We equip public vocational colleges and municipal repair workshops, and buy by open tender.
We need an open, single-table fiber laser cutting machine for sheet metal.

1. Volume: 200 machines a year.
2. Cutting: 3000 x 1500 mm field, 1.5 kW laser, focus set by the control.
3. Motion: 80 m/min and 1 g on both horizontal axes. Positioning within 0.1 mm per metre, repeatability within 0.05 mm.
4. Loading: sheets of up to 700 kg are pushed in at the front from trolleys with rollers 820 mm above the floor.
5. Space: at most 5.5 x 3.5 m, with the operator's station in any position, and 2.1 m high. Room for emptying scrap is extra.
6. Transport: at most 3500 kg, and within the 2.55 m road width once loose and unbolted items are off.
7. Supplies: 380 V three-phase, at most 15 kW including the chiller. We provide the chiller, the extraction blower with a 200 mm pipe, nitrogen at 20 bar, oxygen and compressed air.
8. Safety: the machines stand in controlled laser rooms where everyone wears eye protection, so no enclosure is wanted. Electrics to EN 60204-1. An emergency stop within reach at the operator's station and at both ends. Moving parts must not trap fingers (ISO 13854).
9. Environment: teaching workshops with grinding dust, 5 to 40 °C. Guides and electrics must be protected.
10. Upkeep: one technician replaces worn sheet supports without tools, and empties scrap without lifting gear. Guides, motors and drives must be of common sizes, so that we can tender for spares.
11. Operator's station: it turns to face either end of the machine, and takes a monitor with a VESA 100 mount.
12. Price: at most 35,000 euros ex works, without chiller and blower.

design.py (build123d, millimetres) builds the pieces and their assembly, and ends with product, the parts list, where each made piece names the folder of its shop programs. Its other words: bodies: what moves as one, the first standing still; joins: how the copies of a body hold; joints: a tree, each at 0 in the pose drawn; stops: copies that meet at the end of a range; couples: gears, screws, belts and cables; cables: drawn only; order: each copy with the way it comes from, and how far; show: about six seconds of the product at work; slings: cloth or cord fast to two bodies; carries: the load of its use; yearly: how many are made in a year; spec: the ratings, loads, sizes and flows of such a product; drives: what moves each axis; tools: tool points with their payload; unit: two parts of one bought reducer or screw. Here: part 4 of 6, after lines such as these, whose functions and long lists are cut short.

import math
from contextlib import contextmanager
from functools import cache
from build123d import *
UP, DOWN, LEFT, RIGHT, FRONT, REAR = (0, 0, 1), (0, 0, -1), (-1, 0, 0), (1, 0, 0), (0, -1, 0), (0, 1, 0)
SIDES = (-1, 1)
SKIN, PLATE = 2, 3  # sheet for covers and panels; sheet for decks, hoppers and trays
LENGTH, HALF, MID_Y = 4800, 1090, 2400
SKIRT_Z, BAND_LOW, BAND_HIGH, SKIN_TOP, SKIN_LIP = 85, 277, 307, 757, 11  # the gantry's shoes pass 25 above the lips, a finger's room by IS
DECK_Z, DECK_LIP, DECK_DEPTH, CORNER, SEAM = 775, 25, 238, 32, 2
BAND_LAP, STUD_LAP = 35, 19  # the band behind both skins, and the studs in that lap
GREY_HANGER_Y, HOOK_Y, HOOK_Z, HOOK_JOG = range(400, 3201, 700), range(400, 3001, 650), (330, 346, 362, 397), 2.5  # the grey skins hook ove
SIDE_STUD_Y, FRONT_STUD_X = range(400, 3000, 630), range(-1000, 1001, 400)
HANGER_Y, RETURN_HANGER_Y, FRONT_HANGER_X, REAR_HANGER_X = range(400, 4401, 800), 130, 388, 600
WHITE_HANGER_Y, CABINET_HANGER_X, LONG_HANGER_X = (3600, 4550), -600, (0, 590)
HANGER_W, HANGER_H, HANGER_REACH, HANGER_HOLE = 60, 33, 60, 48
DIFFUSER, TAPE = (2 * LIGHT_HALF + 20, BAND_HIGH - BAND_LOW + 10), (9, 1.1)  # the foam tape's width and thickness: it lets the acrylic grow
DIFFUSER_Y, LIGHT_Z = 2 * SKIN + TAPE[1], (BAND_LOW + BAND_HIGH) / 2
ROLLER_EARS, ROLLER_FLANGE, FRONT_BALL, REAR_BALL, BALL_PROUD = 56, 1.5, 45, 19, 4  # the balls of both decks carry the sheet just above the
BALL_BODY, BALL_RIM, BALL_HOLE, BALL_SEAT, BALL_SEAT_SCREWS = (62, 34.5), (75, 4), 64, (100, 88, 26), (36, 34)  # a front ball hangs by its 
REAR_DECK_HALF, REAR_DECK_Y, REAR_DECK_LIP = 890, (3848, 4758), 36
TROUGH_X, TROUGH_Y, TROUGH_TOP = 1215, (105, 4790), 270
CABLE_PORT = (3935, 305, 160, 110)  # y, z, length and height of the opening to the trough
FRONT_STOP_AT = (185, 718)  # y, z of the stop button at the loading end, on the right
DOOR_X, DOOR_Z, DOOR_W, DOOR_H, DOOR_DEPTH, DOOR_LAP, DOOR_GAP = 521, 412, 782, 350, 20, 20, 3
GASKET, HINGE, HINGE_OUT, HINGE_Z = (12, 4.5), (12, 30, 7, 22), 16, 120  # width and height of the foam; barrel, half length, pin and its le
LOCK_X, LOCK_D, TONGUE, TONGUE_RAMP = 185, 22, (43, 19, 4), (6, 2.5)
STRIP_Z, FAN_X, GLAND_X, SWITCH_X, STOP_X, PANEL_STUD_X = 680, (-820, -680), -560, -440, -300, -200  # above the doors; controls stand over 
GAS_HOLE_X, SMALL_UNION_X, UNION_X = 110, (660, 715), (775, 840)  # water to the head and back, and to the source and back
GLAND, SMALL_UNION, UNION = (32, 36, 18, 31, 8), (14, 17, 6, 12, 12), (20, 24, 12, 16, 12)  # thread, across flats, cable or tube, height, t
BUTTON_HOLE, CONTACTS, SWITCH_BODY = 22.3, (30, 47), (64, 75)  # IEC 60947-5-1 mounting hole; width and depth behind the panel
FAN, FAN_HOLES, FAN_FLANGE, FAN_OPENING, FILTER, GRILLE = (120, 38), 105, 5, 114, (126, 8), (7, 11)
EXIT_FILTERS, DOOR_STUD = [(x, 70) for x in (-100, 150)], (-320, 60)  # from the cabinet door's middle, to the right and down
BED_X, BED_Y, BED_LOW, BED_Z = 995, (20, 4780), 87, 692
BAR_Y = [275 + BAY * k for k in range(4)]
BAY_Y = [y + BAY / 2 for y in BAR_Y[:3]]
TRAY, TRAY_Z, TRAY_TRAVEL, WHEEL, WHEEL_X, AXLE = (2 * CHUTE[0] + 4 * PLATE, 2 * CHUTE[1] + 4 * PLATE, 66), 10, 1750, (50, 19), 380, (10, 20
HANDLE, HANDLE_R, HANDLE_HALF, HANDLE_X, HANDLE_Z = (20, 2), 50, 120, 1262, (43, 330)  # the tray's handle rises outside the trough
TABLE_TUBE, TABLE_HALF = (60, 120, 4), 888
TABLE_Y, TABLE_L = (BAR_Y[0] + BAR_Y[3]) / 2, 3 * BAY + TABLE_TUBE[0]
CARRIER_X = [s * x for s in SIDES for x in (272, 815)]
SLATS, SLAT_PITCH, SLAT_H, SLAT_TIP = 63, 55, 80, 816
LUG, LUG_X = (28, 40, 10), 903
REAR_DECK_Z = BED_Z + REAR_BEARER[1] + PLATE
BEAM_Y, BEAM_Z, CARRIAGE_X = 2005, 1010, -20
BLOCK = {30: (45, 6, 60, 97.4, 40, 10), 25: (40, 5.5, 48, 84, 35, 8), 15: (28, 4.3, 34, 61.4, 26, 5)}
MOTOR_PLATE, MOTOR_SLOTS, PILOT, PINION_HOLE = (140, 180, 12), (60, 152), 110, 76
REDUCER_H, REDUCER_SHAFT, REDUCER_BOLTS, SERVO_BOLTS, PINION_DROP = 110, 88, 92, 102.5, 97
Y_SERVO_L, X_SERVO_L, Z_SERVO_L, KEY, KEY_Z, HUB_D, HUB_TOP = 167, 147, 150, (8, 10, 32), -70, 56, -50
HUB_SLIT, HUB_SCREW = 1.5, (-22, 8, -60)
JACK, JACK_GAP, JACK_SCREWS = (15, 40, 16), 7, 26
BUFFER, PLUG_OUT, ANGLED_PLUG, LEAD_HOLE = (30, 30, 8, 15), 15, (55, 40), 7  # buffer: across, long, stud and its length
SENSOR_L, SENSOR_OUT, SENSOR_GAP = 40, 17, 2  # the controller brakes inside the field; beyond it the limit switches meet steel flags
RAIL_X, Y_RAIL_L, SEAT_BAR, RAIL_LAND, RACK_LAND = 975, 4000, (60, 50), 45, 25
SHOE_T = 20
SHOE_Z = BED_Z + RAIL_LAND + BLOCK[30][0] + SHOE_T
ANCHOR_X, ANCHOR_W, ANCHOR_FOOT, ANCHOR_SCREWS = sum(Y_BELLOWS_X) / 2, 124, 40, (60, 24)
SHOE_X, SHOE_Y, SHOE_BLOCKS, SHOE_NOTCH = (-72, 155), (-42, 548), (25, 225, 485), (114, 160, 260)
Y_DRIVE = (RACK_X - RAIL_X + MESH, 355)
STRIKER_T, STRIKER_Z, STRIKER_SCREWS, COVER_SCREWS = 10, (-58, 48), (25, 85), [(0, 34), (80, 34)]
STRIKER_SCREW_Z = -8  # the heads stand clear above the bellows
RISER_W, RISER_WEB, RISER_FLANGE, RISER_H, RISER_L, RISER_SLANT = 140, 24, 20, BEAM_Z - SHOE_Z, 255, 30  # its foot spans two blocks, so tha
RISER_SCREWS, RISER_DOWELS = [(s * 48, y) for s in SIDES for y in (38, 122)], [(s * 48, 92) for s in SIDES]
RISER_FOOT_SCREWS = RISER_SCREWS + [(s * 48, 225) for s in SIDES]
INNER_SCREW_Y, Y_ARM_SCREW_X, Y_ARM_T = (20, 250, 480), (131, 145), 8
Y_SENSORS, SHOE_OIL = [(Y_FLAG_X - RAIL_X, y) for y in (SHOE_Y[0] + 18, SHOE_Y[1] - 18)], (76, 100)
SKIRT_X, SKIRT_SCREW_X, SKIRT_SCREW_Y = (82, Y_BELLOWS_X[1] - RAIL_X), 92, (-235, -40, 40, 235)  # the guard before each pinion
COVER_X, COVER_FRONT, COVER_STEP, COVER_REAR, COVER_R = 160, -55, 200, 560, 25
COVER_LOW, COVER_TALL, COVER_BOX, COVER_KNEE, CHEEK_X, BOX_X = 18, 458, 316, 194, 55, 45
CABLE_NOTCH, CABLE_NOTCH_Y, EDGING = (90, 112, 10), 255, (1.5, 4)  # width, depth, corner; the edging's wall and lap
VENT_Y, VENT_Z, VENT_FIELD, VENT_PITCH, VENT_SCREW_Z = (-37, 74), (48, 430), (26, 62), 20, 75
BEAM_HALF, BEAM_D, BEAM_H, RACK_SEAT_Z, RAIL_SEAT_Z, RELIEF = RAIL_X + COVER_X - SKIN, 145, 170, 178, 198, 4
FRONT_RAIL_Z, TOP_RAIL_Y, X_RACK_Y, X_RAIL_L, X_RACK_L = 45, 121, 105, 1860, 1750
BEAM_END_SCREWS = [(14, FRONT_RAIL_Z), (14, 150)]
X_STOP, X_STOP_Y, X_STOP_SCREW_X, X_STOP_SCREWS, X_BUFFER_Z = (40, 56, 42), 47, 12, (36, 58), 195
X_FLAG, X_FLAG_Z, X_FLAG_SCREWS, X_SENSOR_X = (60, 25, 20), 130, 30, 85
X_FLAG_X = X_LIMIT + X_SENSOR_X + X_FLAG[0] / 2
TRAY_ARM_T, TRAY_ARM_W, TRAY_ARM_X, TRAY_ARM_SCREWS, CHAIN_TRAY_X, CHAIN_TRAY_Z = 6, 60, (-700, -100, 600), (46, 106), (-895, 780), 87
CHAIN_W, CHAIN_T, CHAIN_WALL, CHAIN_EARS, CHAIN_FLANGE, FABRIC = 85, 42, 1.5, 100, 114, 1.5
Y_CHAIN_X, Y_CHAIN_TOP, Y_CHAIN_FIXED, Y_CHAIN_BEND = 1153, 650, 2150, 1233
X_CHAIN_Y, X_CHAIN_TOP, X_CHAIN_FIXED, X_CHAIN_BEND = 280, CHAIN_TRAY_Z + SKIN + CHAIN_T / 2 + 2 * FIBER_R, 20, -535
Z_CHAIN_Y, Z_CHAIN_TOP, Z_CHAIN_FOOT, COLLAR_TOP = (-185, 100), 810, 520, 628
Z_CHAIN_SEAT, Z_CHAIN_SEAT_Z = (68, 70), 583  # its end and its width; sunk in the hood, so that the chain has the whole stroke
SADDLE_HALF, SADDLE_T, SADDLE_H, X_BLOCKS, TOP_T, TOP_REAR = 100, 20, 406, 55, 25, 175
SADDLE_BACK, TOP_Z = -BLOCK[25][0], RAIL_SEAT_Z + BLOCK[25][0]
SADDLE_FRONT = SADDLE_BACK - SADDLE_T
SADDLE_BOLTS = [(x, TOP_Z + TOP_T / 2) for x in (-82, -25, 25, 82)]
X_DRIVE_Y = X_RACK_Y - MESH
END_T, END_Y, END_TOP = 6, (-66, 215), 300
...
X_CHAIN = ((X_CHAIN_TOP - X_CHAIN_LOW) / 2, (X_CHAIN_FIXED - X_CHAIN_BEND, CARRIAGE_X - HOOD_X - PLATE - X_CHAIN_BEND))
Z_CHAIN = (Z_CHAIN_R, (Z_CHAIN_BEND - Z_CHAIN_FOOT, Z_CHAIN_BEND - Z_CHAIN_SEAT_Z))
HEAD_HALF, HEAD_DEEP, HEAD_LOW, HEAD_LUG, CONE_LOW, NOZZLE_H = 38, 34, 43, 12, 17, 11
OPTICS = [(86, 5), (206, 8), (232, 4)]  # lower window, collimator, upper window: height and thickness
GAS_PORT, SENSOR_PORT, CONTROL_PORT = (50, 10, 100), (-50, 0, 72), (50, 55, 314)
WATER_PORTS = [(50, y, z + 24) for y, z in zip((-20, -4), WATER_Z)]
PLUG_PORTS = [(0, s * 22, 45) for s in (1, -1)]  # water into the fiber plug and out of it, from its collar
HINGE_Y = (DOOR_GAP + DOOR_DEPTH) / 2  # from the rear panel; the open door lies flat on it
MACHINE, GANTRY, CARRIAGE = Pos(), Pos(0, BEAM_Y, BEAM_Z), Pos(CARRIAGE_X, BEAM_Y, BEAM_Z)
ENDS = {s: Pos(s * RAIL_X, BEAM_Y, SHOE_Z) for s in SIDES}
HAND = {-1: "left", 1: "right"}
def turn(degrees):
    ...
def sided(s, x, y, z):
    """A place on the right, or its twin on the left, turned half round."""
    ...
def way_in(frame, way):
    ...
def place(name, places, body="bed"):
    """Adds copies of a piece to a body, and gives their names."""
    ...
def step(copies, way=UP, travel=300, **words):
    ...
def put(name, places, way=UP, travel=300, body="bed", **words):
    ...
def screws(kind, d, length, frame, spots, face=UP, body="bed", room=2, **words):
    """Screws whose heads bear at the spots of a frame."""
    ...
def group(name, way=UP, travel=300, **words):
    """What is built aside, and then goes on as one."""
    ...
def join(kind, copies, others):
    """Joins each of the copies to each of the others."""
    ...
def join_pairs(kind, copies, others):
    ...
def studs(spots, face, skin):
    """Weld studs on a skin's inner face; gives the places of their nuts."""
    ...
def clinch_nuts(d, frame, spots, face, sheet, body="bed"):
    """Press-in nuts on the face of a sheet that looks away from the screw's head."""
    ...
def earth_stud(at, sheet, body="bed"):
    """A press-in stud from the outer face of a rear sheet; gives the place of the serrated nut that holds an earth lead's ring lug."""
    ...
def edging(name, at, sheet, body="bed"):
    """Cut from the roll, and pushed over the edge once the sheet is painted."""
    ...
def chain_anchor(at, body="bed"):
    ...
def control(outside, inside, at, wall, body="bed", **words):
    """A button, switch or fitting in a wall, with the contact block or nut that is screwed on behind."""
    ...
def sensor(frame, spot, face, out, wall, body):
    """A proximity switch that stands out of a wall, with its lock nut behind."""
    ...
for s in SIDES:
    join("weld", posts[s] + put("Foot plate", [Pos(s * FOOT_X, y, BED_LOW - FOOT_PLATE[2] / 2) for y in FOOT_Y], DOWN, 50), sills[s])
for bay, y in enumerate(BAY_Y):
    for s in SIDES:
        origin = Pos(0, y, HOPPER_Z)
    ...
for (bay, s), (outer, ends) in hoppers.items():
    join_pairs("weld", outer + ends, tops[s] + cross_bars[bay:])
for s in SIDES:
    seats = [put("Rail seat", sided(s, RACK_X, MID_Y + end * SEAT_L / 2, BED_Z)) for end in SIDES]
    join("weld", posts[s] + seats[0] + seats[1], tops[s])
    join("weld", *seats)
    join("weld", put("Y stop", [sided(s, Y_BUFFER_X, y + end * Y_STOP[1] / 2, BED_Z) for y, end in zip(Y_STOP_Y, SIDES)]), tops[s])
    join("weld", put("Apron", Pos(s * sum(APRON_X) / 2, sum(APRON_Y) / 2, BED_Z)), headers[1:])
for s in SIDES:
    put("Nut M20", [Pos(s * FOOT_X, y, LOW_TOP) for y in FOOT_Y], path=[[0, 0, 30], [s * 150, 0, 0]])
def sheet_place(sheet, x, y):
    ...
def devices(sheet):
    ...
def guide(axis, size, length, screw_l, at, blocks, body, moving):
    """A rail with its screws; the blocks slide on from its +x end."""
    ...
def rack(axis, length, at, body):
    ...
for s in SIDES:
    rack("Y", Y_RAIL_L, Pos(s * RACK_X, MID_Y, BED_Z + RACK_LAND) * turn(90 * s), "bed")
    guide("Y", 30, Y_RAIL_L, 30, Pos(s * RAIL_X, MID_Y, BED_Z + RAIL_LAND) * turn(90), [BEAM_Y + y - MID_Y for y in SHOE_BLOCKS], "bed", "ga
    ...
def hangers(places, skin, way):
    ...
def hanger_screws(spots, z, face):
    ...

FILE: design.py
for s in SIDES:
    inside, inward = HALF - SKIN, (-s, 0, 0)
    with group(f"{HAND[s]} skin", (s, 0, 0), 200):
        with group(f"{HAND[s]} white skin"):
            white = put(f"White skin {HAND[s]}", Pos(s * HALF, 0, 0))
            nuts = studs([(s * inside, y, z) for y, z in WHITE_STUDS], inward, white)
            hangers([sided(s, inside, y, BED_Z) for y in WHITE_HANGER_Y], white, inward)
        put("Side band", Pos(s * (inside - SKIN / 2), 0, 0), inward, 100)
        put("Flange nut", nuts, inward, 30)
        if s > 0:
            edging("Port edging", aim((inside, *CABLE_PORT[:2]), RIGHT), white)
    with group(f"{HAND[s]} grey skin", UP, 500):  # with the gantry at the rear and the bellows off, it lifts out for levelling and cleaning
        grey = put(f"Grey skin {HAND[s]}", Pos(s * HALF, 0, 0))
        hangers([sided(s, inside, y, BED_Z) for y in GREY_HANGER_Y], grey, inward)
        join("weld", put("Skin hook", [sided(s, inside, y, 0) for y in HOOK_Y], inward, 100), grey)
FRONT_HANGERS = [(Pos(s * FRONT_HANGER_X, SKIN) * turn(-90)) for s in SIDES] + [sided(s, HALF - SKIN, RETURN_HANGER_Y, 0) for s in SIDES]
with group("front", FRONT, 300):
    band = put("Front band", Pos(0, 0, BAND_LOW - BAND_LAP))
    tapes = put("Foam tape", [Pos(0, DIFFUSER_Y, LIGHT_Z + s * (DIFFUSER[1] - TAPE[0]) / 2) for s in SIDES], REAR)
    diffuser = put("Diffuser", Pos(0, DIFFUSER_Y, LIGHT_Z), REAR)
    join("glue", tapes, band + diffuser)
    join("glue", diffuser, put("Light bar", Pos(0, DIFFUSER_Y + PLATE, LIGHT_Z), REAR))
    for name, z, stud_z, hanger_z in (("Front skirt", SKIRT_Z, BAND_LOW - STUD_LAP, SKIRT_Z), ("Front panel", BAND_HIGH, BAND_HIGH + STUD_LAP, BED_Z)):
        with group(name, FRONT):
            sheet = put(name, Pos(0, 0, z))
            nuts = studs([(x, SKIN, stud_z) for x in FRONT_STUD_X], REAR, sheet)
            hangers([Pos(0, 0, hanger_z) * at for at in FRONT_HANGERS], sheet, REAR)
        put("Flange nut", nuts, REAR, 30)
    FRONT_STOP = aim((HALF, *FRONT_STOP_AT), RIGHT)
    control("Stop button", "Stop contacts", FRONT_STOP, SKIN)


# ---- The rear panel, with the electrical cabinet welded to it
def on_strip(x):
    return aim((x, LENGTH, STRIP_Z), REAR)


def hinge_place(s, z):
    return Pos(s * (DOOR_X + DOOR_W / 2 + HINGE_OUT), LENGTH + HINGE_Y, DOOR_Z + z)


FROM_DOOR = [[0, -14, 0], [0, 0, -250], [0, 200, 0]]
with group("rear panel", REAR, 500):
    with group("cabinet"):
        cabinet = [put(name, Pos(CABINET_MID, PANEL_Y, 0))[0] for name in ("Cabinet floor", "Cabinet roof")]
        walls = [put(f"Cabinet side {HAND[s]}", Pos(x - s * SKIN / 2, PANEL_Y, 0), (s, 0, 0), 50)[0] for s, x in zip(SIDES, CABINET_X)]
        hangers(Pos(CABINET_HANGER_X, CABINET_Y[1], BED_Z) * turn(90), cabinet[1:], FRONT)
    panel = put("Rear panel", Pos(0, LENGTH, 0), REAR, 100)
    join("weld", cabinet[:1], cabinet[1:])
    join("weld", cabinet, walls)
    join("weld", cabinet + walls + put("Long hanger", [Pos(x, LENGTH - SKIN, BED_Z) * turn(90) for x in LONG_HANGER_X], FRONT, 100), panel)
    join("weld", put("Hinge pin half", [hinge_place(s, k * HINGE_Z) for s in SIDES for k in SIDES], REAR, 50), panel)
    join("glue", put("Door gasket", [aim((s * DOOR_X, LENGTH, DOOR_Z), REAR) for s in SIDES], REAR, 50), panel)
    ENTRY_PLACE = aim((CABINET_X[1] - SKIN, *ENTRY_AT), RIGHT)
    join("snap", put("Cable entry", ENTRY_PLACE, RIGHT, 20), walls[1:])
    edging("Gas hole edging", on_strip(GAS_HOLE_X) * Pos(0, 0, -SKIN), panel)
    put("Flange nut", earth_stud((PANEL_STUD_X, LENGTH, STRIP_Z), panel), path=FROM_DOOR)
    for outside, inside, x in (("Stop button", "Stop contacts", STOP_X), ("Main switch knob", "Main switch", SWITCH_X), ("Cable gland", "Lock nut M32", GLAND_X)):
        control(outside, inside, on_strip(x), SKIN, path=FROM_DOOR)
    for outside, inside, spots in (("Bulkhead union 6", "Lock nut M14", SMALL_UNION_X), ("Bulkhead union 12", "Lock nut M20", UNION_X)):
        for x in spots:
            control(outside, inside, on_strip(x), SKIN)
    for x in FAN_X:
        put("Fan", aim((x, LENGTH - SKIN, STRIP_Z), FRONT), path=FROM_DOOR)
        put("Air filter", on_strip(x), REAR, 50)
        screws("Button", 4, 16, on_strip(x), [(a, b, FILTER[1]) for a, b in grid(FAN_HOLES, FAN_HOLES)])
    clinch_nuts(5, MACHINE, [(x, LENGTH - SKIN, z) for x, z in GAS_SCREWS], FRONT, panel)
    put("Gas panel", Pos(0, LENGTH, 0), REAR, 50)
    screws("Button", 5, 10, MACHINE, [(x, LENGTH + PANEL_T, z) for x, z in GAS_SCREWS], REAR)
    devices("gas")
BOARD_PLACE = sheet_place("panel", *BOARD_AT)
with group("electrical panel", path=[[0, 0, 20], [0, 520, 0]]):
    put("Electrical panel", Pos(0, PANEL_Y, PANEL_Z))
    devices("panel")
    put("Standoff", [BOARD_PLACE * Pos(x, y) for x, y in grid(*BOARD_HOLES)], REAR, 30)
    put("Interface board", BOARD_PLACE * Pos(0, 0, STANDOFF), REAR, 30)
    screws("Cap", 3, 6, BOARD_PLACE, [(x, y, STANDOFF + BOARD[2]) for x, y in grid(*BOARD_HOLES)])
    devices("foot")
screws("Button", 6, 16, sheet_place("foot", 0, 0), [(x, y, 0) for x, y in PANEL_SCREWS], path=[[0, 0, 40], [0, 100, 0]])
put("Earth stud", sheet_place("foot", *EARTH_AT), path=[[0, 0, 40], [0, 100, 0]])

with group("trough", RIGHT, 200):
    trough = put("Chain trough", Pos(HALF, 0, SKIRT_Z))
    y_anchor = chain_anchor(Pos(Y_CHAIN_X, Y_CHAIN_FIXED, SKIRT_Z))
    join("weld", put("Trough end", [Pos(HALF + 1, y, SKIRT_Z) for y in (TROUGH_Y[0], TROUGH_Y[1] + SKIN)]) + y_anchor, trough)
FRONT_HOLES, REAR_HOLES = [[(s * x, y) for s in SIDES] for x, y in ((FRONT_HANGER_X, SKIN + HANGER_HOLE), (REAR_HANGER_X, LENGTH - SKIN - HANGER_HOLE))]
hanger_screws(FRONT_HOLES + HEADER_SCREWS + [(s * HANGER_X, y) for s in SIDES for y in TOP_HANGER_Y], BED_Z + SKIN, UP)
hanger_screws(FRONT_HOLES + REAR_HOLES + [(-HANGER_X, y) for y in SIDE_HANGER_Y], SKIRT_Z, DOWN)
hanger_screws([(HANGER_X, y) for y in SIDE_HANGER_Y], SKIRT_Z - SKIN, DOWN)
y_anchors = put("Bellows anchor", [sided(way, way * s * ANCHOR_X, y, BED_Z) for s in SIDES for y, way in ANCHOR_Y])
hanger_screws([(s * x, y) for s in SIDES for x, y in ANCHOR_HOLES], BED_Z + SKIN, UP)
DOOR_FACE = LENGTH + DOOR_GAP + DOOR_DEPTH
DOORS, LOCKS = [{s: aim((s * x, DOOR_FACE, DOOR_Z), REAR) for s in SIDES} for x in (DOOR_X, LOCK_X)]
leaves = {}
for s, name in zip(SIDES, ("Cabinet door", "Rear door")):
    body = f"{HAND[s]} door"
    with group(body, path=[[0, 0, HINGE[3] + 2], [s * 9, 0, 0], [0, 100, 0]]):
        leaves[s] = put(name, DOORS[s], body=body)
        join("weld", put("Hinge door half", [hinge_place(s, k * HINGE_Z) * turn(90 - 90 * s) for k in SIDES], (s, 0, 0), 30, body), leaves[s])
        control("Lock barrel", "Lock nut M22", LOCKS[s], SKIN, body)
        put("Lock tongue", LOCKS[s] * turn(90 - 90 * s), FRONT, 40, f"{HAND[s]} lock")
        if s < 0:
            put("Flange nut", earth_stud((DOORS[s] * Pos(*DOOR_STUD)).position, leaves[s], body), FRONT, 20, body)
            clinch_nuts(4, DOORS[s], [(x, y, -SKIN) for x, y in EXIT_SCREWS], DOWN, leaves[s], body)
            put("Air filter", [DOORS[s] * Pos(x, y) for x, y in EXIT_FILTERS], REAR, 30, body)
            screws("Button", 4, 12, DOORS[s], [(x, y, FILTER[1]) for x, y in EXIT_SCREWS], UP, body)

# ---- Slat table and decks; slats, carriers and the faces under the lugs stay bare, and earth the sheet for the height sensor
with group("slat table"):
    middle, half = BED_Z + TABLE_TUBE[1] / 2, TABLE_TUBE[0] / 2
    sides = put("Table side", [Pos(s * (TABLE_HALF - half), TABLE_Y, middle) * turn(-90 * s) for s in SIDES])
    ends = put("Table end", [Pos(0, TABLE_Y + s * (TABLE_L / 2 - half), middle) * turn(90 - 90 * s) for s in SIDES])
    carriers = put("Slat carrier", [Pos(x, TABLE_Y, BED_Z) * turn(180 * (k % 2)) for k, x in enumerate(CARRIER_X)])
    join("weld", ends, sides + carriers)
    for s, side in zip(SIDES, sides):
        join("weld", put("Table lug", [sided(s, TABLE_HALF, y, BED_Z) for y in BAR_Y[1:3]], (s, 0, 0), 50), [side])
screws("Cap", 8, 25, MACHINE, [(s * LUG_X, y, BED_Z + LUG[2]) for s in SIDES for y in BAR_Y[1:3]])
slats = put("Slat", [Pos(0, TABLE_Y + y, SLAT_TIP - SLAT_H) for y in SLAT_Y], UP, 150)
join("rests", slats, carriers)
put("Front deck", Pos(0, 0, DECK_Z), UP, 150)
put("Rear deck", Pos(0, REAR_DECK_Y[0], REAR_DECK_Z), UP, 150)
ball_seats = put("Ball seat", [Pos(x, y, DECK_Z) for x, y in FRONT_ROLLERS], UP, 100)
screws("Cap", 5, 30, MACHINE, [(x, y, DECK_Z + BALL_SEAT[2] - 5.5) for x, y in FRONT_EARS])
join_pairs("rests", put("Ball roller", [Pos(x, y, DECK_Z + BALL_SEAT[2]) for x, y in FRONT_ROLLERS], UP, 100), ball_seats)
put("Low ball roller", [Pos(x, y, REAR_DECK_Z) * turn(90) for x, y in REAR_ROLLERS], UP, 100)
screws("Button", 5, 10, MACHINE, [(x, y, REAR_DECK_Z + ROLLER_FLANGE) for x, y in REAR_EARS])


# ---- The gantry
def rack_drive(name, axis, at, servo_turn, body):
    """Motor plate, reducer, pinion and servo, with the jack that sets the mesh; gives the servo's place."""
    flange, output, rotor = at * Pos(0, 0, MOTOR_PLATE[2]), f"{name} pinion", f"{name} rotor"
    with group(f"{name} reducer", UP, 400):
        shaft_out, hub = place("Reducer output", flange, output), place("Reducer input", flange, rotor)
        step(place("Reducer housing", flange, body) + shaft_out + hub)
        put("Motor plate", at, DOWN, 120, body)
        screws("Cap", 8, 16, at, [(x, y, 8.5) for x, y in grid(REDUCER_BOLTS, REDUCER_BOLTS)], DOWN, body)
        put("Key", flange, way_in(at, RIGHT), 30, output)
        join("clamp", put(f"{axis} pinion", flange, DOWN, 60, output), shaft_out)
        screws("Cap", 6, 20, flange, [HUB_SCREW], REAR, output)
    put("Washer", [flange * Pos(x, y) for x, y in grid(*MOTOR_SLOTS)], UP, 150, body)
    screws("Cap", 8, 30, flange, [(x, y, 1.6) for x, y in grid(*MOTOR_SLOTS)], UP, body)
    put("Jack block", at * Pos(JACK_X, 0), UP, 150, body)
    screws("Cap", 6, 30, at, [(JACK_X, s * JACK_SCREWS / 2, JACK[2]) for s in SIDES], UP, body)
    put("Thin nut M5", at * aim((JACK_X + JACK[0] / 2, 0, MOTOR_PLATE[2] / 2), RIGHT), UP, 20, body)
    screws("Cap", 5, 30, at, [(JACK_X - JACK[0] / 2, 0, MOTOR_PLATE[2] / 2)], LEFT, body)
    servo = Pos(flange.position) * Pos(0, 0, REDUCER_H) * turn(servo_turn)
    shaft = place(f"{axis} servo rotor", servo, rotor)
    step(place(f"{axis} servo stator", servo, body) + shaft, UP, 100)
    join("clamp", shaft, hub)
    screws("Cap", 8, 25, servo, [(x, y, SERVO[130][4]) for x, y in grid(SERVO_BOLTS, SERVO_BOLTS)], UP, body)
    return servo


def dowels(size, places, way, owner, body):
    join("press", put(f"Dowel {size}", places, way, 50, body), owner)


strikers, SERVOS = [], {}
for s, end in ENDS.items():
    with group(f"{HAND[s]} shoe"):
        shoe = put(f"Shoe {HAND[s]}", end, body="gantry")
        for y, face in zip(SHOE_Y, (FRONT, REAR)):
            outer = y + face[1] * STRIKER_T
            strikers += put("Striker", end * sided(s, 0, (y + outer) / 2, 0), face, 50, "gantry")
            screws("Cap", 8, 25, end, [(s * x, outer, STRIKER_SCREW_Z) for x in STRIKER_SCREWS], face, "gantry")
        for x, y in Y_SENSORS * (s > 0):
            sensor(end, (x, y, -SHOE_T), DOWN, SENSOR_OUT, SHOE_T, "gantry")
        put("Pinion guard", end * sided(s, 0, SHOE_MID, -SHOE_T), DOWN, 50, "gantry")
        screws("Button", 5, 10, end, [(s * SKIRT_SCREW_X, SHOE_MID + y, -SHOE_T - SKIN) for y in SKIRT_SCREW_Y], DOWN, "gantry")
        dowels("12x36", [end * Pos(x, y, -18) for x, y in RISER_DOWELS], UP, shoe, "gantry")
        put("Inner wall", end * Pos(s * (SHOE_X[0] - SKIN / 2), 0), (-s, 0, 0), 50, "gantry")
        screws("Button", 5, 10, end, [(s * INNER_WALL_X, y, -SHOE_T / 2) for y in INNER_SCREW_Y], (-s, 0, 0), "gantry")
    screws("Cap", 8, 20, end, [(x, y, -8.5) for x, y in SHOE_BLOCK_HOLES], UP, "gantry")
    riser = put("Riser", end, body="gantry")
    screws("Cap", 10, 35, end, [(x, y, RISER_FLANGE) for x, y in RISER_FOOT_SCREWS], UP, "gantry", room=30)
    dowels("12x36", [end * Pos(x, y, RISER_H - 19) for x, y in RISER_DOWELS], UP, riser, "gantry")
    SERVOS[f"Y {HAND[s]}"] = rack_drive(f"Y {HAND[s]}", "Y", end * sided(s, *Y_DRIVE, 0), 0, "gantry")
put("Y chain arm", ENDS[1] * Pos(0, SHOE_Y[0]), FRONT, 50, "gantry")
screws("Cap", 5, 20, ENDS[1], [(x, SHOE_Y[0] - Y_ARM_T, -SHOE_T / 2) for x in Y_ARM_SCREW_X], FRONT, "gantry")
with group("beam"):
    put("Beam", GANTRY, body="gantry")
    with group("chain tray", DOWN, 200):
        arms = put("Tray arm", [GANTRY * Pos(x, 0) for x in TRAY_ARM_X], body="gantry")
        tray = put("Chain tray", GANTRY * Pos(0, X_CHAIN_Y, CHAIN_TRAY_Z), body="gantry")
        x_anchor = chain_anchor(GANTRY * Pos(X_CHAIN_FIXED, X_CHAIN_Y, CHAIN_TRAY_Z + SKIN) * turn(-90), "gantry")
        join("weld", arms + x_anchor, tray)
    screws("Cap", 6, 20, GANTRY, [(x, y, -TRAY_ARM_T) for x in TRAY_ARM_X for y in TRAY_ARM_SCREWS], DOWN, "gantry")
    rack("X", X_RACK_L, GANTRY * Pos(0, X_RACK_Y, RACK_SEAT_Z), "gantry")
    for at in (aim((0, 0, FRONT_RAIL_Z), FRONT), Pos(0, TOP_RAIL_Y, RAIL_SEAT_Z)):
        guide("X", 25, X_RAIL_L, 25, GANTRY * at, [CARRIAGE_X + s * X_BLOCKS for s in SIDES], "gantry", "carriage")
    for s in SIDES:
        put(f"X stop {HAND[s]}", GANTRY * Pos(s * X_STOP_X, X_STOP_Y, BEAM_H), UP, 100, "gantry")
        screws("Cap", 6, 55, GANTRY, [(s * (X_STOP_X + X_STOP_SCREW_X), y, BEAM_H + X_STOP[2]) for y in X_STOP_SCREWS], UP, "gantry")
        put("Buffer", GANTRY * aim((s * X_STOP_X, X_STOP_Y, X_BUFFER_Z), (-s, 0, 0)), (-s, 0, 0), 40, "gantry")
    put("X flag", [GANTRY * Pos(s * X_FLAG_X, RELIEF, X_FLAG_Z) for s in SIDES], FRONT, 50, "gantry")
    screws("Countersunk", 5, 35, GANTRY, [(x, RELIEF - X_FLAG[1], z) for x, z in X_FLAG_HOLES], FRONT, "gantry")
screws("Cap", 10, 35, GANTRY, [(s * RAIL_X + x, y, -RISER_FLANGE) for s in SIDES for x, y in RISER_SCREWS], DOWN, "gantry")

# ---- The carriage, with the Z screw
SPINDLE = CARRIAGE * Pos(0, SCREW_Y)
put("Saddle top", CARRIAGE, body="carriage")
screws("Cap", 6, 20, CARRIAGE, [(x, y, TOP_Z + TOP_T - 11) for x, y in TOP_BLOCK_HOLES], UP, "carriage")
with group("saddle", FRONT):
    saddle = put("Saddle", CARRIAGE, body="carriage")
    dowels("8x20", [CARRIAGE * aim((s * SEAT_DOWELS, SADDLE_FRONT + Z_DOWEL[1] / 2, SEAT_DOWEL_Z), FRONT) for s in SIDES], FRONT, saddle, "carriage")
    dowels("8x20", [CARRIAGE * Pos(s * Z_MOUNT_DOWELS, SADDLE_MID, SADDLE_H - Z_DOWEL[1] / 2) for s in SIDES], UP, saddle, "carriage")
    for z in Z_SENSOR_Z:
        sensor(CARRIAGE, (0, SADDLE_FRONT, z), FRONT, 3, SADDLE_T, "carriage")  # it sees the aluminium nut housing across a gap of 1 mm
    for s in SIDES:
        sensor(CARRIAGE, (s * X_SENSOR_X, SADDLE_BACK, X_FLAG_Z), REAR, SENSOR_OUT, SADDLE_T, "carriage")
        put("Z rail seat", CARRIAGE * Pos(s * Z_RAIL_X, SADDLE_FRONT, Z_RAIL_MID), FRONT, 60, "carriage")
        at = CARRIAGE * Plane((s * Z_RAIL_X, SADDLE_FRONT - Z_SEAT[1], Z_RAIL_MID), x_dir=UP, z_dir=FRONT).location
        guide("Z", 15, Z_RAIL_L, 45, at, [z - Z_RAIL_MID for z in Z_BLOCKS], "carriage", "slide")
    with group("Z screw", FRONT, 100):
        put("Nut housing", SPINDLE * Pos(0, 0, NUT_Z), body="slide")
        z_screw = place("Ball screw", SPINDLE * Pos(0, 0, SCREW_TOP), "Z screw")
        step(z_screw + place("Ball nut", SPINDLE * Pos(0, 0, NUT_Z), "slide"))
        screws("Cap", 5, 20, SPINDLE, [(x, y, NUT_Z + 10) for x, y in grid(NUT_BOLTS, NUT_BOLTS)], UP, "slide")
        for size, seat, seat_z, end, heights in (("7001", "Z head seat", HEAD_SEAT_Z, 1, (SCREW_TOP, SCREW_TOP + 8)), ("6000", "Z tail seat", TAIL_SEAT_Z, -1, (SCREW_TOP - SCREW_L - 8,))):
            with group(seat, (0, 0, end), 100):
                put(seat, SPINDLE * Pos(0, 0, seat_z[0]), body="carriage")
                put("Z buffer", CARRIAGE * aim((*Z_BUFFER[:2], seat_z[end < 0]), (0, 0, -end)), (0, 0, -end), 30, "carriage")
            for z in heights:
                inner = place(f"Bearing {size} inner ring", SPINDLE * Pos(0, 0, z), "Z screw")
                step(inner + place(f"Bearing {size} outer ring", SPINDLE * Pos(0, 0, z), "carriage"), (0, 0, end), 80)
                join("press", inner, z_screw)
        join("snap", put("Circlip", SPINDLE * Pos(0, 0, SCREW_TOP - SCREW_L - 9), DOWN, 30, "Z screw"), z_screw)
        put("Bearing cap", SPINDLE * Pos(0, 0, HEAD_SEAT_Z[1]), UP, 60, "carriage")
        screws("Cap", 4, 12, SPINDLE, [(s * CAP_SCREWS, 0, HEAD_SEAT_Z[1] + CAP_T) for s in SIDES], UP, "carriage")
        put("Bearing spacer", SPINDLE * Pos(0, 0, HEAD_SEAT_Z[1]), UP, 60, "Z screw")
        put("Bearing lock nut", SPINDLE * Pos(0, 0, HEAD_SEAT_Z[1] + SPACER_H), UP, 60, "Z screw")
        coupling = put("Coupling", SPINDLE * Pos(0, 0, COUPLING[1]), UP, 60, "Z screw")
    screws("Cap", 6, 30, CARRIAGE, [(x, SADDLE_BACK, z) for x, z in SEAT_HOLES], REAR, "carriage")
screws("Cap", 6, 16, CARRIAGE, [(x, SADDLE_FRONT + 10, z) for x, z in FRONT_BLOCK_HOLES], FRONT, "carriage")
screws("Cap", 8, 30, CARRIAGE, [(x, SADDLE_FRONT + 8.5, z) for x, z in SADDLE_BOLTS], FRONT, "carriage")
SERVOS["X"] = rack_drive("X", "X", CARRIAGE * Pos(0, X_DRIVE_Y, TOP_Z + TOP_T) * turn(-90), 180, "carriage")
put("Z motor mount", SPINDLE * Pos(0, 0, SADDLE_H), UP, 60, "carriage")
screws("Cap", 6, 25, CARRIAGE, [(s * Z_MOUNT_BOLTS, SADDLE_MID, SADDLE_H + Z_MOUNT[2]) for s in SIDES], UP, "carriage")
SERVOS["Z"] = SPINDLE * Pos(0, 0, SADDLE_H + Z_MOUNT[2]) * turn(-90)
z_rotor = place("Z servo rotor", SERVOS["Z"], "Z screw")
step(place("Z servo stator", SERVOS["Z"], "carriage") + z_rotor, UP, 60)
join("clamp", coupling, z_screw + z_rotor)
screws("Cap", 5, 16, SERVOS["Z"], [(x, y, SERVO[60][4]) for x, y in grid(Z_SERVO_BOLTS, Z_SERVO_BOLTS)], UP, "carriage")
put("Carriage back", CARRIAGE * Pos(0, TOP_REAR), RIGHT, 210, "carriage")
screws("Button", 5, 12, CARRIAGE, [(x, TOP_REAR + PLATE, z) for x, z in BACK_SCREWS], REAR, "carriage")
carriage_ends = []
for s in SIDES:
    carriage_ends += put(f"Carriage end {HAND[s]}", CARRIAGE * Pos(s * (HOOD_X - END_T / 2), 0), (s, 0, 0), 50, "carriage")
    screws("Countersunk", 5, 16, CARRIAGE, [(s * HOOD_X, y, z) for y, z in END_SCREWS], (s, 0, 0), "carriage")

# ---- The slide and the head
TIP = CARRIAGE * Pos(0, TIP_Y, TIP_Z)
put("Z slide", CARRIAGE * Pos(0, SLIDE_BACK), FRONT, 100, "slide")
screws("Cap", 4, 12, CARRIAGE, [(x, SLIDE_FRONT + 7.5, z) for x, z in Z_BLOCK_HOLES], FRONT, "slide")
screws("Cap", 6, 20, CARRIAGE, [(x, SLIDE_FRONT + 6.5, z) for x, z in NUT_HOUSING_BOLTS], FRONT, "slide")
with group("Z chain arm", FRONT, 100):
    arm = put("Z chain arm", CARRIAGE * Pos(0, SLIDE_FRONT), body="slide")
    clinch_nuts(4, CARRIAGE, [(s * CHAIN_EARS / 2, Z_CHAIN_Y[0], Z_CHAIN_FOOT - PLATE) for s in SIDES], DOWN, arm, "slide")
screws("Button", 5, 12, CARRIAGE, [(x, SLIDE_FRONT - PLATE, z) for x, z in Z_ARM_SCREWS], FRONT, "slide")
head = [place(name, TIP, "slide")[0] for name in ("Head body", "Head cone", "Nozzle")]
head += [place(name, TIP * Pos(0, 0, z), "slide")[0] for name, (z, _) in zip(("Lower window", "Collimator", "Upper window"), OPTICS)]
head += place("Fiber plug", TIP * Pos(0, 0, HEAD_H), "slide")
step(head + place("Focus cell", TIP * Pos(0, 0, LENS_Z), "lens") + place("Focus lens", TIP * Pos(0, 0, LENS_Z - 4), "lens"), FRONT, 150)
screws("Cap", 6, 16, TIP, [(x, HEAD_AXIS - HEAD_LUG + 6.5, z) for x, z in HEAD_HOLES], FRONT, "slide")

# ---- Covers, chains and bellows
with group("chain side of the hood", LEFT, 250):
    hood_left = put("Hood side left", CARRIAGE * Pos(-HOOD_X - PLATE / 2, 0), body="carriage")
    seat = put("Z chain seat", CARRIAGE * Pos(0, Z_CHAIN_Y[1], Z_CHAIN_SEAT_Z), RIGHT, 50, "carriage")
    join("weld", seat, hood_left)
    clinch_nuts(4, CARRIAGE, [(s * CHAIN_EARS / 2, Z_CHAIN_Y[1], Z_CHAIN_SEAT_Z - PLATE) for s in SIDES], DOWN, seat, "carriage")
    clinch_nuts(4, CARRIAGE, [(-HOOD_X, X_CHAIN_Y + s * CHAIN_EARS / 2, X_CHAIN_TOP) for s in SIDES], RIGHT, hood_left, "carriage")
    clinch_nuts(4, CARRIAGE, [(x, HOOD_Y[1] - 2 * PLATE, z) for x, z in HOOD_BACK_SCREWS], FRONT, hood_left, "carriage")
screws("Button", 4, 8, CARRIAGE, [(-HOOD_X - PLATE, y, z) for y, z in HOOD_SCREWS], LEFT, "carriage")


def chain(axis, at, size, body, holders):
    """A cable chain, and the screws through its ears."""
    put(f"{axis} chain", at, way_in(at, LEFT), 200, body)
    for s, leg, holder in zip(SIDES, size[1], holders):
        screws("Cap", 4, 8, at, [(leg - PLATE, y * CHAIN_EARS / 2, s * size[0]) for y in SIDES], LEFT, holder)


Y_CHAIN_AT = Pos(Y_CHAIN_X, Y_CHAIN_BEND, Y_CHAIN_LOW + Y_CHAIN[0]) * turn(90)
X_CHAIN_AT = GANTRY * Pos(X_CHAIN_BEND, X_CHAIN_Y, X_CHAIN_LOW + X_CHAIN[0])
Z_CHAIN_AT = CARRIAGE * Plane((0, sum(Z_CHAIN_Y) / 2, Z_CHAIN_BEND), x_dir=DOWN, z_dir=REAR).location
chain("Y", Y_CHAIN_AT, Y_CHAIN, "gantry", ("bed", "gantry"))
chain("X", X_CHAIN_AT, X_CHAIN, "carriage", ("gantry", "carriage"))
chain("Z", Z_CHAIN_AT, Z_CHAIN, "carriage", ("slide", "carriage"))
with group("hood", RIGHT, 250):  # it slides off the wired carriage, and bares the X drive
    join("weld", put("Hood back", CARRIAGE, body="carriage"), put("Hood side right", CARRIAGE * Pos(HOOD_X + PLATE / 2, 0), RIGHT, 50, "carriage"))
screws("Button", 4, 8, CARRIAGE, [(HOOD_X + PLATE, y, z) for y, z in HOOD_SCREWS], RIGHT, "carriage")
screws("Button", 4, 10, CARRIAGE, [(x, HOOD_Y[1], z) for x, z in HOOD_BACK_SCREWS], REAR, "carriage")
with group("Z cover", FRONT, 350):
    cover = put("Z cover", CARRIAGE, body="carriage")
    for s in SIDES:
        clinch_nuts(4, CARRIAGE, [(s * (HOOD_X - SKIN), y, z) for y, z in Z_COVER_SCREWS], (-s, 0, 0), cover, "carriage")
    lid = put("Z cover lid", CARRIAGE * Pos(0, 0, Z_COVER_TOP), body="carriage")
    join("weld", cover + put("Chain collar", CARRIAGE * Pos(0, 0, Z_COVER_TOP), body="carriage"), lid)
cheeks = []
for s, end in ENDS.items():
    screws("Button", 4, 8, CARRIAGE, [(s * (HOOD_X + PLATE), y, z) for y, z in Z_COVER_SCREWS], (s, 0, 0), "carriage")
    with group(f"{HAND[s]} cover", path=[[0, 0, 100], [s * 45, 0, 0], [0, 0, 450]]):
        shell = put(f"Cover shell {HAND[s]}", end, body="gantry")
        clinch_nuts(4, end, [(s * (COVER_X - SKIN), BEAM_END_SCREWS[0][0], VENT_SCREW_Z)], (-s, 0, 0), shell, "gantry")
        walls = [put(name, end * sided(s, 0, y, 0), way, 100, "gantry")[0] for name, y, way in
                 (("Cover front", COVER_FRONT + SKIN / 2, FRONT), ("Cover rear", COVER_REAR - SKIN / 2, REAR), ("Cover step", COVER_STEP + SKIN / 2, UP))]
        cheeks += put("Cover cheek", end * Pos(s * (CHEEK_X + SKIN / 2), 0), (-s, 0, 0), 100, "gantry")
        join("weld", walls + cheeks[-1:], shell)
        edging("Roof edging", end * roof_edge(s).location, shell, "gantry")
    screws("Button", 5, 10, end, [(s * x, COVER_REAR, z) for x, z in COVER_SCREWS], REAR, "gantry")
    put(f"Vent strip {HAND[s]}", end * Pos(s * COVER_X, 0), (s, 0, 0), 50, "gantry")
    screws("Button", 6, 16, end, [(s * (COVER_X + SKIN), y, z + RISER_H) for y, z in BEAM_END_SCREWS], (s, 0, 0), "gantry")
    screws("Button", 4, 8, end, [(s * (COVER_X + SKIN), BEAM_END_SCREWS[0][0], VENT_SCREW_Z)], (s, 0, 0), "gantry")
for k, s in enumerate(SIDES):
    join("glue", put(f"X bellows {HAND[s]}", GANTRY * at_x(X_BELLOWS_X[k][0]).location, body="carriage", in_place="opened"), [cheeks[k], carriage_ends[k]])
    for j, name in enumerate(("Y bellows front", "Y bellows rear")):
        join("glue", put(name, Pos(s * ANCHOR_X, 0) * at_y(Y_BELLOWS_Y[j][1]).location, body="gantry", in_place="opened"), [y_anchors[2 * k + j], strikers[2 * k + j]])

# ---- The console
FOOT_OF_POST, DESK = Pos(*POST_AT, 0), Pos(*POST_AT, DESK_Z)
STAND = DESK * Pos(0, STAND_Y, (2 * PLATE + 1) * math.sin(math.radians(TILT))) * Rot(-TILT, 0, 0)
put("Console arm", Pos(ARM_X[0], POST_AT[1], ARM_Z), LEFT, 150)
put("Console elbow", FOOT_OF_POST * Pos(0, 0, ARM_Z), LEFT, 80)
screws("Button", 5, 12, Pos(0, POST_AT[1] - SLEEVE[1] / 2, ARM_Z), [(x, 0, z) for z, d in GRIP_SCREWS for x in (POST_AT[0] + ELBOW_OUT - d, SLEEVE_X + d)], FRONT)
put("Console post", FOOT_OF_POST * Pos(0, 0, POST_Z[0]), UP, 80)
socket = put("Swivel socket", FOOT_OF_POST * Pos(0, 0, SOCKET_TOP), UP, 80)
screws("Button", 5, 12, FOOT_OF_POST, [(-SLEEVE[0] / 2, y, z) for y, d in GRIP_SCREWS for z in (ARM_Z + ELBOW_UP - d, SOCKET_TOP - SOCKET_H + d)], LEFT)
join("press", put("Swivel bush", FOOT_OF_POST * Pos(0, 0, SOCKET_TOP), UP, 50) + put("Stop pin", FOOT_OF_POST * Pos(*STOP_PIN_AT, SOCKET_TOP - STOP_SEAT), UP, 30), socket)
put("Swivel pivot", FOOT_OF_POST * Pos(0, 0, SOCKET_TOP + BUSH_FLANGE[1]), UP, 80, "console")
brake = put("Brake screw", FOOT_OF_POST * aim((GROOVE_R + BRAKE_L, 0, SOCKET_TOP + BRAKE_Z), RIGHT), RIGHT, 40)
put("Thin nut M8", FOOT_OF_POST * aim((SLEEVE[0] / 2, 0, SOCKET_TOP + BRAKE_Z), RIGHT), RIGHT, 20)
with group("desk", UP, 50):
    desk = put("Desk", DESK, body="console")
    join("weld", put("Monitor stand", STAND, body="console"), desk)
screws("Button", 5, 16, DESK, [(x, y, 0) for x, y in PIVOT_SCREWS], UP, "console")
join("press", put("Grommet", [DESK, DESK * Pos(*DESK_LEAD_AT)], UP, 20, "console"), desk)  # its ribs grip the hole, and are not drawn
KEY_SWITCH = STAND * aim((-STAND_W / 2, STAND_D / 2 + 4, KEY_UP), LEFT)
control("Key switch", "Key contacts", KEY_SWITCH, PLATE, "console")
control("Stop button", "Stop contacts", DESK * Pos(*DESK_STOP_AT), DESK_T, "console")
control("Reset button", "Reset contacts", DESK * Pos(*RESET_AT), DESK_T, "console")
step([place(name, STAND * Pos(0, 0, VESA_UP), "console")[0] for name in ("Monitor", "Screen")], way_in(STAND, FRONT), 100)
screws("Button", 4, 10, STAND, [(x, PLATE, VESA_UP + z) for x, z in grid(VESA, VESA)], REAR, "console")
for name, at in (("Keyboard", KEYBOARD_AT), ("Mouse", MOUSE_AT)):
    join("rests", put(name, DESK * Pos(*at), FRONT, 250, "console"), desk)

# ---- The scrap trays roll in from the right, between their runners
TRAYS, WHEELS = {f"tray {k}": y for k, y in enumerate(BAY_Y, 1)}, {}
for body, y in TRAYS.items():
    with group(body, RIGHT, TRAY_TRAVEL):
        join("weld", put("Scrap tray", Pos(0, y, TRAY_Z) * Rot(180, 0, 0), body=body), put("Tray handle", Pos(TRAY[0] / 2, y, HANDLE_Z[0]), RIGHT, 50, body))
        for k, s in grid(2, 2):
            wheel, at = f"wheel {len(WHEELS) + 1}", aim((k * WHEEL_X, y + s * TRAY[1] / 2, WHEEL[0] / 2), (0, s, 0))
            WHEELS[wheel] = body, at
            put("Wheel", at * Pos(0, 0, (AXLE[1] - WHEEL[1]) / 2), (0, s, 0), 30, wheel)
            control("Axle", "Nut M8", at, PLATE, body)



CABLES, ENTRY_HOLES, LANE = [], [], (11.4, 12)


def on(body, frame, *stations):
    """Stations of a way: a point, a heading, and for a bundle the direction in which it is wide."""
    return [(body, (frame * Pos(point)).position, *[Vector(way_in(frame, way)).normalized() for way in ways]) for point, *ways in stations]


def lane(way, across, over=0):
    """One cable's stations in a bundle."""
    return [(body, point + wide * (across * LANE[0]) + heading.cross(wide) * (over * LANE[1]), heading) for body, point, heading, wide in way]


def backward(way):
    return [(body, point, -heading, *wide) for body, point, heading, *wide in way[::-1]]


def cable(d, *ways, finish="black rubber"):
    CABLES.append({"d": d, "finish": finish, "through": [[body, [round(c, 2) for c in point], [round(c, 3) for c in heading]] for way in ways for body, point, heading in way]})


def through_chain(at, size, bodies, wide):
    """From the end of a chain's first leg, round its bend, to the end of the second."""
    radius, legs = size
    bend = [((-radius * math.sin(a), 0, -radius * math.cos(a)), (-math.cos(a), 0, math.sin(a)), wide) for a in (k * math.pi / 4 for k in range(5))]
    return on(bodies[0], at, ((legs[0] + 10, 0, -radius), LEFT, wide), *bend[:3]) + on(bodies[1], at, *bend[3:], ((legs[1] + 10, 0, radius), RIGHT, wide))


def fixed(*stations):
    return on("bed", MACHINE, *stations)

def terminal(name, x=0, y=0, copy=0):
    """A lead's way out of a device: from its terminals to the free room before them."""
    (_, _, height), sheet, places = DEVICES[name]
    return on("bed", sheet_place(sheet, *places[copy]), ((x, y, height), UP), ((x, y, 190 if sheet == "panel" else height + 15), UP))


def link(d, start, end, finish="dark grey rubber"):
    """From one terminal to another, in an arch."""
    (_, a, out), (_, b, back) = start[-1], end[-1]
    cable(d, start, fixed(((a + b) / 2 + (out + back) * (15 + 1.5 * d), b - a)), backward(end), finish=finish)


def lead_out(d, start, *ways):
    """A lead that leaves the cabinet by the next free hole of the cable entry."""
    column, level = divmod(len(ENTRY_HOLES), 4)
    x, y = (column - 3.5) * ENTRY_PITCH, (level - 1.5) * ENTRY_PITCH
    ENTRY_HOLES.append((d, x, y))
    cable(d, start, on("bed", ENTRY_PLACE, ((x, y, -6), UP), ((x, y, 14), UP)), *ways)


def plugs(name, flange, length, body):
    if name == "X":
        return [on(body, SERVOS[name], ((x, y, z), LEFT)) for x, (_, y, z) in zip(ANGLED_PLUG, servo_plugs(flange, length))]
    return [on(body, SERVOS[name], (spot, REAR)) for spot in servo_plugs(flange, length)]


PORT_R, PORT_Y, PORT_Z = 185, 3800, CABLE_PORT[1]  # the bundle's bend from the bay into the trough, and where it ends
BAY_WAY = fixed(((200, 4500, 510), (1, -0.8, 0), (0.8, 1, 0)), ((650, 4110, 430), (1, -0.7, -0.3), (0.7, 1, 0)))
Y_WAY = (fixed(((Y_CHAIN_X - PORT_R, PORT_Y + PORT_R, PORT_Z), RIGHT, REAR), ((Y_CHAIN_X, PORT_Y, PORT_Z), FRONT, RIGHT), ((Y_CHAIN_X, 3200, Y_CHAIN_LOW), FRONT, RIGHT))
         + through_chain(Y_CHAIN_AT, Y_CHAIN, ("bed", "gantry"), FRONT))
NOTCH_X, NOTCH_Y, UNDER_SHOE = SHOE_NOTCH[0] + 21, sum(SHOE_NOTCH[1:]) / 2, Y_CHAIN_TOP - SHOE_Z
NOTCH_WAY = on("gantry", ENDS[1], ((NOTCH_X + 20, NOTCH_Y - 112, UNDER_SHOE), REAR, DOWN), ((NOTCH_X, NOTCH_Y, -40), UP, REAR), ((NOTCH_X, NOTCH_Y, 50), UP, REAR))
ROOF_WAYS = {s: on("gantry", ENDS[s], *[((s * x, CABLE_NOTCH_Y, z), (-s * 119, 0, 109), REAR) for x, z in ((-10, 237), (-40, 264))]) for s in SIDES}
X_WAY = on("gantry", GANTRY, ((CHAIN_TRAY_X[1] - 10, X_CHAIN_Y, X_CHAIN_LOW), LEFT, REAR)) + through_chain(X_CHAIN_AT, X_CHAIN, ("gantry", "carriage"), REAR)
HOOD_WAY = on("carriage", CARRIAGE, ((-30, 225, 465), (0.3, -1, 0.8), (-1, 0.1, 0.5)), ((0, 122, 530), (0, -1, 1.1), LEFT))
Z_WAY = backward(through_chain(Z_CHAIN_AT, Z_CHAIN, ("slide", "carriage"), REAR))
TO_GANTRY = Y_WAY + NOTCH_WAY
TO_CARRIAGE = TO_GANTRY + ROOF_WAYS[1] + X_WAY
TO_X_PLUGS = [[((-52, 244, 452), (-0.1, -0.2, 1)), ((-94, 180, 488), (-0.2, -1, -0.3))], [((-62, 255, 440), (0, -0.1, 1)), ((-82, 150, 520), FRONT)]]
DRIVES = [("Servo drive", 0), ("Servo drive", 1), ("Servo drive", 2), ("Z servo drive", 0)]

# Plugs, ring lugs and the ties at the chains' ends are not drawn
# Power and encoder lead of each servo
for k, (name, (drive, copy)) in enumerate(zip(("Y right", "Y left", "X", "Z"), DRIVES)):
    flange, servo_l, body = {"X": (130, X_SERVO_L, "carriage"), "Z": (60, Z_SERVO_L, "carriage")}.get(name, (130, Y_SERVO_L, "gantry"))
    for j, (d, plug) in enumerate(zip((10, 7), plugs(name, flange, servo_l, body))):
        at = (-3 + j + 2 * (k % 2), 1 - 2 * (k // 2))
        if name == "Y right":
            way = lane(BAY_WAY + TO_GANTRY, *at)
        elif name == "Y left":  # tied to the tray's arms
            under = on("gantry", GANTRY, *[((x, 215 + 12 * j, CHAIN_TRAY_Z - 16), LEFT) for x in (700, -750)])
            way = lane(BAY_WAY + TO_GANTRY + ROOF_WAYS[1], *at) + under + backward(lane(ROOF_WAYS[-1], -2.5 - j))
        elif name == "X":
            way = lane(BAY_WAY + TO_CARRIAGE, *at) + on(body, CARRIAGE, *TO_X_PLUGS[j])
        else:
            way = lane(BAY_WAY + TO_CARRIAGE, *at) + on(body, CARRIAGE, ((-58, 268 + 11 * j, 445), (0, -0.2, 1)), *[((-86, y, 545 + 14 * j), FRONT) for y in (150, -40)])
        lead_out(d, terminal(drive, -10, -65 + 20 * j, copy), way, plug)

# Limit and home switches, and the oil lines; each line feeds all blocks and the rack of its axis through tees, and is drawn to one block
oil = [terminal("Oil pump", 20 * k - 10, -30) + fixed(((760 + 10 * k, 4480, 500), FRONT)) for k in range(2)]
cable(4, oil[0], lane(TO_GANTRY, 1, 1),
      on("gantry", ENDS[1], ((110, 170, 90), (-0.5, -1, 0)), ((*SHOE_OIL, 30), DOWN), ((*SHOE_OIL, -SHOE_T + 2), DOWN), ((50, SHOE_OIL[1], -34), LEFT), ((0, SHOE_BLOCKS[0] + BLOCK[30][3] / 2, -34), FRONT)))
cable(4, oil[1], lane(TO_CARRIAGE, 3, 0), on("carriage", CARRIAGE, ((*TOP_OIL, 290), DOWN), ((*TOP_OIL, TOP_Z), DOWN), ((TOP_OIL[0], TOP_RAIL_Y + 23, TOP_Z - 15), FRONT)))
switches = [lane(BAY_WAY + TO_GANTRY, 2 + k, 1) + on("gantry", ENDS[1], *beside, ((*Y_SENSORS[k], SENSOR_L - SENSOR_OUT - SHOE_T), DOWN))
            for k, beside in enumerate(([((95, 150, 70), FRONT), ((95, 10, 60), FRONT)], [((147, 290, 70), REAR), ((147, 440, 60), REAR)]))]
X_TAIL, Z_TAIL, (LEAD_X, LEAD_Z) = SADDLE_BACK + SENSOR_OUT - SENSOR_L, SADDLE_FRONT - 3 + SENSOR_L, Z_SENSOR_LEAD


def down_the_saddle(x, z):
    return [((x, 150, 410), FRONT), ((x, -45, 425), FRONT), ((x, -85, 385), DOWN), ((x, -85, z + 22), DOWN)]


for k, way in enumerate([*[[*down_the_saddle(s * X_SENSOR_X, X_FLAG_Z), ((s * X_SENSOR_X, X_TAIL, X_FLAG_Z), REAR)] for s in SIDES],
                         [((-85, 150, 380), FRONT), ((-85, 10, 340), FRONT), ((-30, -18, 325), RIGHT), ((0, -9, 304), DOWN), ((0, Z_TAIL, Z_SENSOR_Z[0]), FRONT)],
                         [*down_the_saddle(LEAD_X, LEAD_Z), ((LEAD_X, SADDLE_FRONT - 2, LEAD_Z), REAR), ((LEAD_X, SADDLE_BACK + 5, LEAD_Z), REAR), ((-45, -10, 165), (1, 0, -0.4)),
                          ((-14, -8, Z_SENSOR_Z[1] + 3), (1, 0, -0.3)), ((0, Z_TAIL, Z_SENSOR_Z[1]), FRONT)]]):
    switches.append(lane(BAY_WAY + TO_CARRIAGE, 0.9 + 0.7 * k, -1) + on("carriage", CARRIAGE, *way))
for k, way in enumerate(switches):
    lead_out(4, terminal("Motion controller", 12 * k, -35), way)

# The fiber leaves the far end of the source, and nowhere bends tighter than FIBER_R
SOURCE, (_, SOURCE_L, SOURCE_H) = sheet_place("floor", *DEVICES["Laser source"][2][0]), DEVICES["Laser source"][0]
FIBER_X, FIBER_Z, FIBER_LANE = 140, PORT_Z - FLOOR_Z, -3
FIBER_TURN = SOURCE.position.Y - SOURCE_L / 2 - PORT_Y - PORT_R - FIBER_LANE * LANE[0]
cable(8, on("bed", SOURCE, ((FIBER_X, -SOURCE_L / 2, FIBER_Z), FRONT), ((FIBER_X + FIBER_TURN, -SOURCE_L / 2 - FIBER_TURN, FIBER_Z), RIGHT)), lane(Y_WAY, FIBER_LANE),
      on("gantry", ENDS[1], ((144, 5, UNDER_SHOE), REAR), ((NOTCH_X, 176, UNDER_SHOE + 170), UP), ((-24, 224, 252), (-82, 31, 50))), lane(X_WAY[:-1], FIBER_LANE),
      on("carriage", CARRIAGE, ((-125, 246, X_CHAIN_TOP), RIGHT), ((-21, 216, 435), (75, -50, 43)), ((32, 147, 507), (14, -59, 80)), ((34, 112, 610), UP)), lane(Z_WAY[1:-1], FIBER_LANE, -1),
      on("slide", TIP, ((34, 6, HEAD_H + PLUG_L + 160), DOWN), ((17, 3, HEAD_H + PLUG_L + 80), (-0.44, -0.08, -1)), ((0, 0, HEAD_H + PLUG_L), DOWN)), finish="yellow rubber")


def to_head(across, port):
    beside = [((*port[:2], HEAD_H + 30), DOWN)] if port[0] else []
    return lane(TO_CARRIAGE + HOOD_WAY + Z_WAY, across) + on("slide", TIP, *beside, (port, DOWN))


# The chiller's water runs through the fiber plug, then the head, and back; gas, focus control and height sensor
PLUG_WATER = [(x, y, HEAD_H + z) for x, y, z in PLUG_PORTS]
for x, across, port in zip(SMALL_UNION_X, (0, -2), (PLUG_WATER[0], WATER_PORTS[1])):
    cable(6, on("bed", on_strip(x), ((0, 0, -SMALL_UNION[4]), DOWN), ((0, 60, -60), REAR), ((0, 130, -150), DOWN), ((0, 170, -400), DOWN)), to_head(across, port), finish="blue rubber")
cable(6, on("slide", TIP, (PLUG_WATER[1], UP), ((25, -28, HEAD_H + 70), RIGHT), ((50, -28, HEAD_H + 45), DOWN), (WATER_PORTS[0], DOWN)), finish="blue rubber")
VALVES, REGULATOR = [sheet_place("gas", *DEVICES[name][2][0]) for name in ("Valve block", "Regulator")]
VALVE_END, REGULATOR_END, GAS_OUT = DEVICES["Valve block"][0][0] / 2, -DEVICES["Regulator"][0][0] / 2, 35


def gas_hole(x, y):
    """Outward through the rear panel."""
    return on("bed", on_strip(GAS_HOLE_X), ((x, 110 + y, -110), (0, -0.3, 1)), ((x, y, -10), UP), ((x, y, 8), UP))


cable(8, on("bed", VALVES, ((-VALVE_END, -14, GAS_OUT + 10), LEFT)), backward(gas_hole(0, -9)), lane(BAY_WAY, -1), to_head(-1, GAS_PORT), finish="blue rubber")
cable(10, on("bed", REGULATOR, ((REGULATOR_END, 0, GAS_OUT), LEFT)), on("bed", VALVES, ((VALVE_END, 0, GAS_OUT), LEFT)), finish="blue rubber")  # only oxygen passes the regulator
lead_out(6, terminal("Motion controller", 35, -20), lane(BAY_WAY, 1), to_head(1, CONTROL_PORT))
lead_out(4, terminal("Height controller", 30, 40), lane(BAY_WAY, 2), to_head(2, SENSOR_PORT))

# The cabinet: mains, 24 V, signals and earth
switch_y = LENGTH - SKIN - SWITCH_BODY[1] / 2
cable(GLAND[2], on("bed", on_strip(GLAND_X), ((0, 0, GLAND[3]), DOWN), ((0, 0, -GLAND[4]), DOWN)),
      fixed(*[((x, LENGTH - GLAND[4] - 56, STRIP_Z), RIGHT) for x in (GLAND_X + 56, SWITCH_X - SWITCH_BODY[0] / 2)]))
cable(14, fixed(((SWITCH_X, switch_y, STRIP_Z - SWITCH_BODY[0] / 2), DOWN), ((SWITCH_X, switch_y, CABINET_Z[0] - 10), DOWN)), backward(terminal("Breaker row", -55, -25)))
link(12, terminal("Breaker row", -55, 25), terminal("Contactor", 0, -25))
link(12, terminal("Contactor", 0, 25), terminal("Breaker row", 10, -25))
link(6, terminal("Breaker row", 63, 25), terminal("Power supply", -25, -40))
link(6, terminal("Breaker row", 63, 10), terminal("Computer", 80, -40))
for k, (drive, copy) in enumerate(DRIVES):
    link(8, terminal("Breaker row", 12 * k - 20, 25), terminal(drive, 12, -20, copy))
    link(5, terminal("Motion controller", -65, 12 * k), terminal(drive, 12, 40, copy))
    link(4, terminal("Safety relay", 0, 8 * k), terminal(drive, -15, 0, copy))
link(5, terminal("Power supply", 25, -40), terminal("Terminal row", -45))
link(5, terminal("Terminal row", -30), terminal("Safety relay", 0, -30))
link(4, terminal("Safety relay", 0, -20), terminal("Contactor", -12, 0))
link(4, terminal("Safety relay", -12, 32), terminal("Motion controller", -10, -20))
link(4, terminal("Terminal row", -15), terminal("Motion controller", 15, -20))
link(4, terminal("Terminal row", 15), terminal("Height controller", -30, 40))
link(5, terminal("Motion controller", 20, 0), terminal("Height controller", 0, 40))
link(5, terminal("Motion controller", 20, 20), terminal("Computer", 40, -40))
cable(4, terminal("Safety relay", 0, -10), fixed(((STOP_X, 4730, CABINET_Z[0] - 15), (0, 0.5, 1)), ((STOP_X, LENGTH - 35, STRIP_Z - CONTACTS[0] / 2), UP)))
for k, x in enumerate(FAN_X):
    cable(4, terminal("Terminal row", 30, 8 * k - 12), fixed(((x + 120, 4740, 560 - 8 * k), LEFT), ((x, LENGTH - SKIN - FAN[1] / 2, STRIP_Z - FAN[0] / 2 + 0.5), UP)))
earth = [on("bed", sheet_place("foot", *EARTH_AT), ((0, -60, 50), (0, 0.5, -1)), ((0, -6, 6.5), REAR)),
         on("bed", on_strip(PANEL_STUD_X), ((0, 110, -60), (0, -1, 0.5)), ((0, 6, -SKIN - 3), FRONT)),
         fixed(((CABINET_X[0] + 90, 4720, 420), (-1, 0.5, -0.5))) + on("left door", DOORS[-1] * Pos(*DOOR_STUD), ((0, -40, -30), (0, 1, 1)), ((0, -6, -SKIN - 3), REAR))]
for k, (d, way) in enumerate(zip((6, 4, 4), earth)):
    cable(d, terminal("Terminal row", 45, 8 * k - 8), way, finish="green rubber")
board = [on("bed", BOARD_PLACE, ((x, y, STANDOFF + BOARD[2]), UP), ((x, y, 190), UP)) for x, y in (BOARD_SUPPLY, BOARD_INPUTS, *BOARD_OUTPUTS)]
link(5, terminal("Safety relay", 12, 32), board[0])
link(6, terminal("Motion controller", 60, 35), board[1])
link(4, board[2], terminal("Z servo drive", 12, 60))


# To the source, the oil pump and the valves
def into_source(x):
    return on("bed", SOURCE, ((x, SOURCE_L / 2 + 45, SOURCE_H + 20), DOWN), ((x, SOURCE_L / 2, SOURCE_H - 25), FRONT))


for k, (d, start) in enumerate(((12, terminal("Breaker row", 45, 25)), (6, terminal("Motion controller", 40, 20)), (4, terminal("Safety relay", 12, -10)))):
    lead_out(d, start, into_source(40 * k - 180))
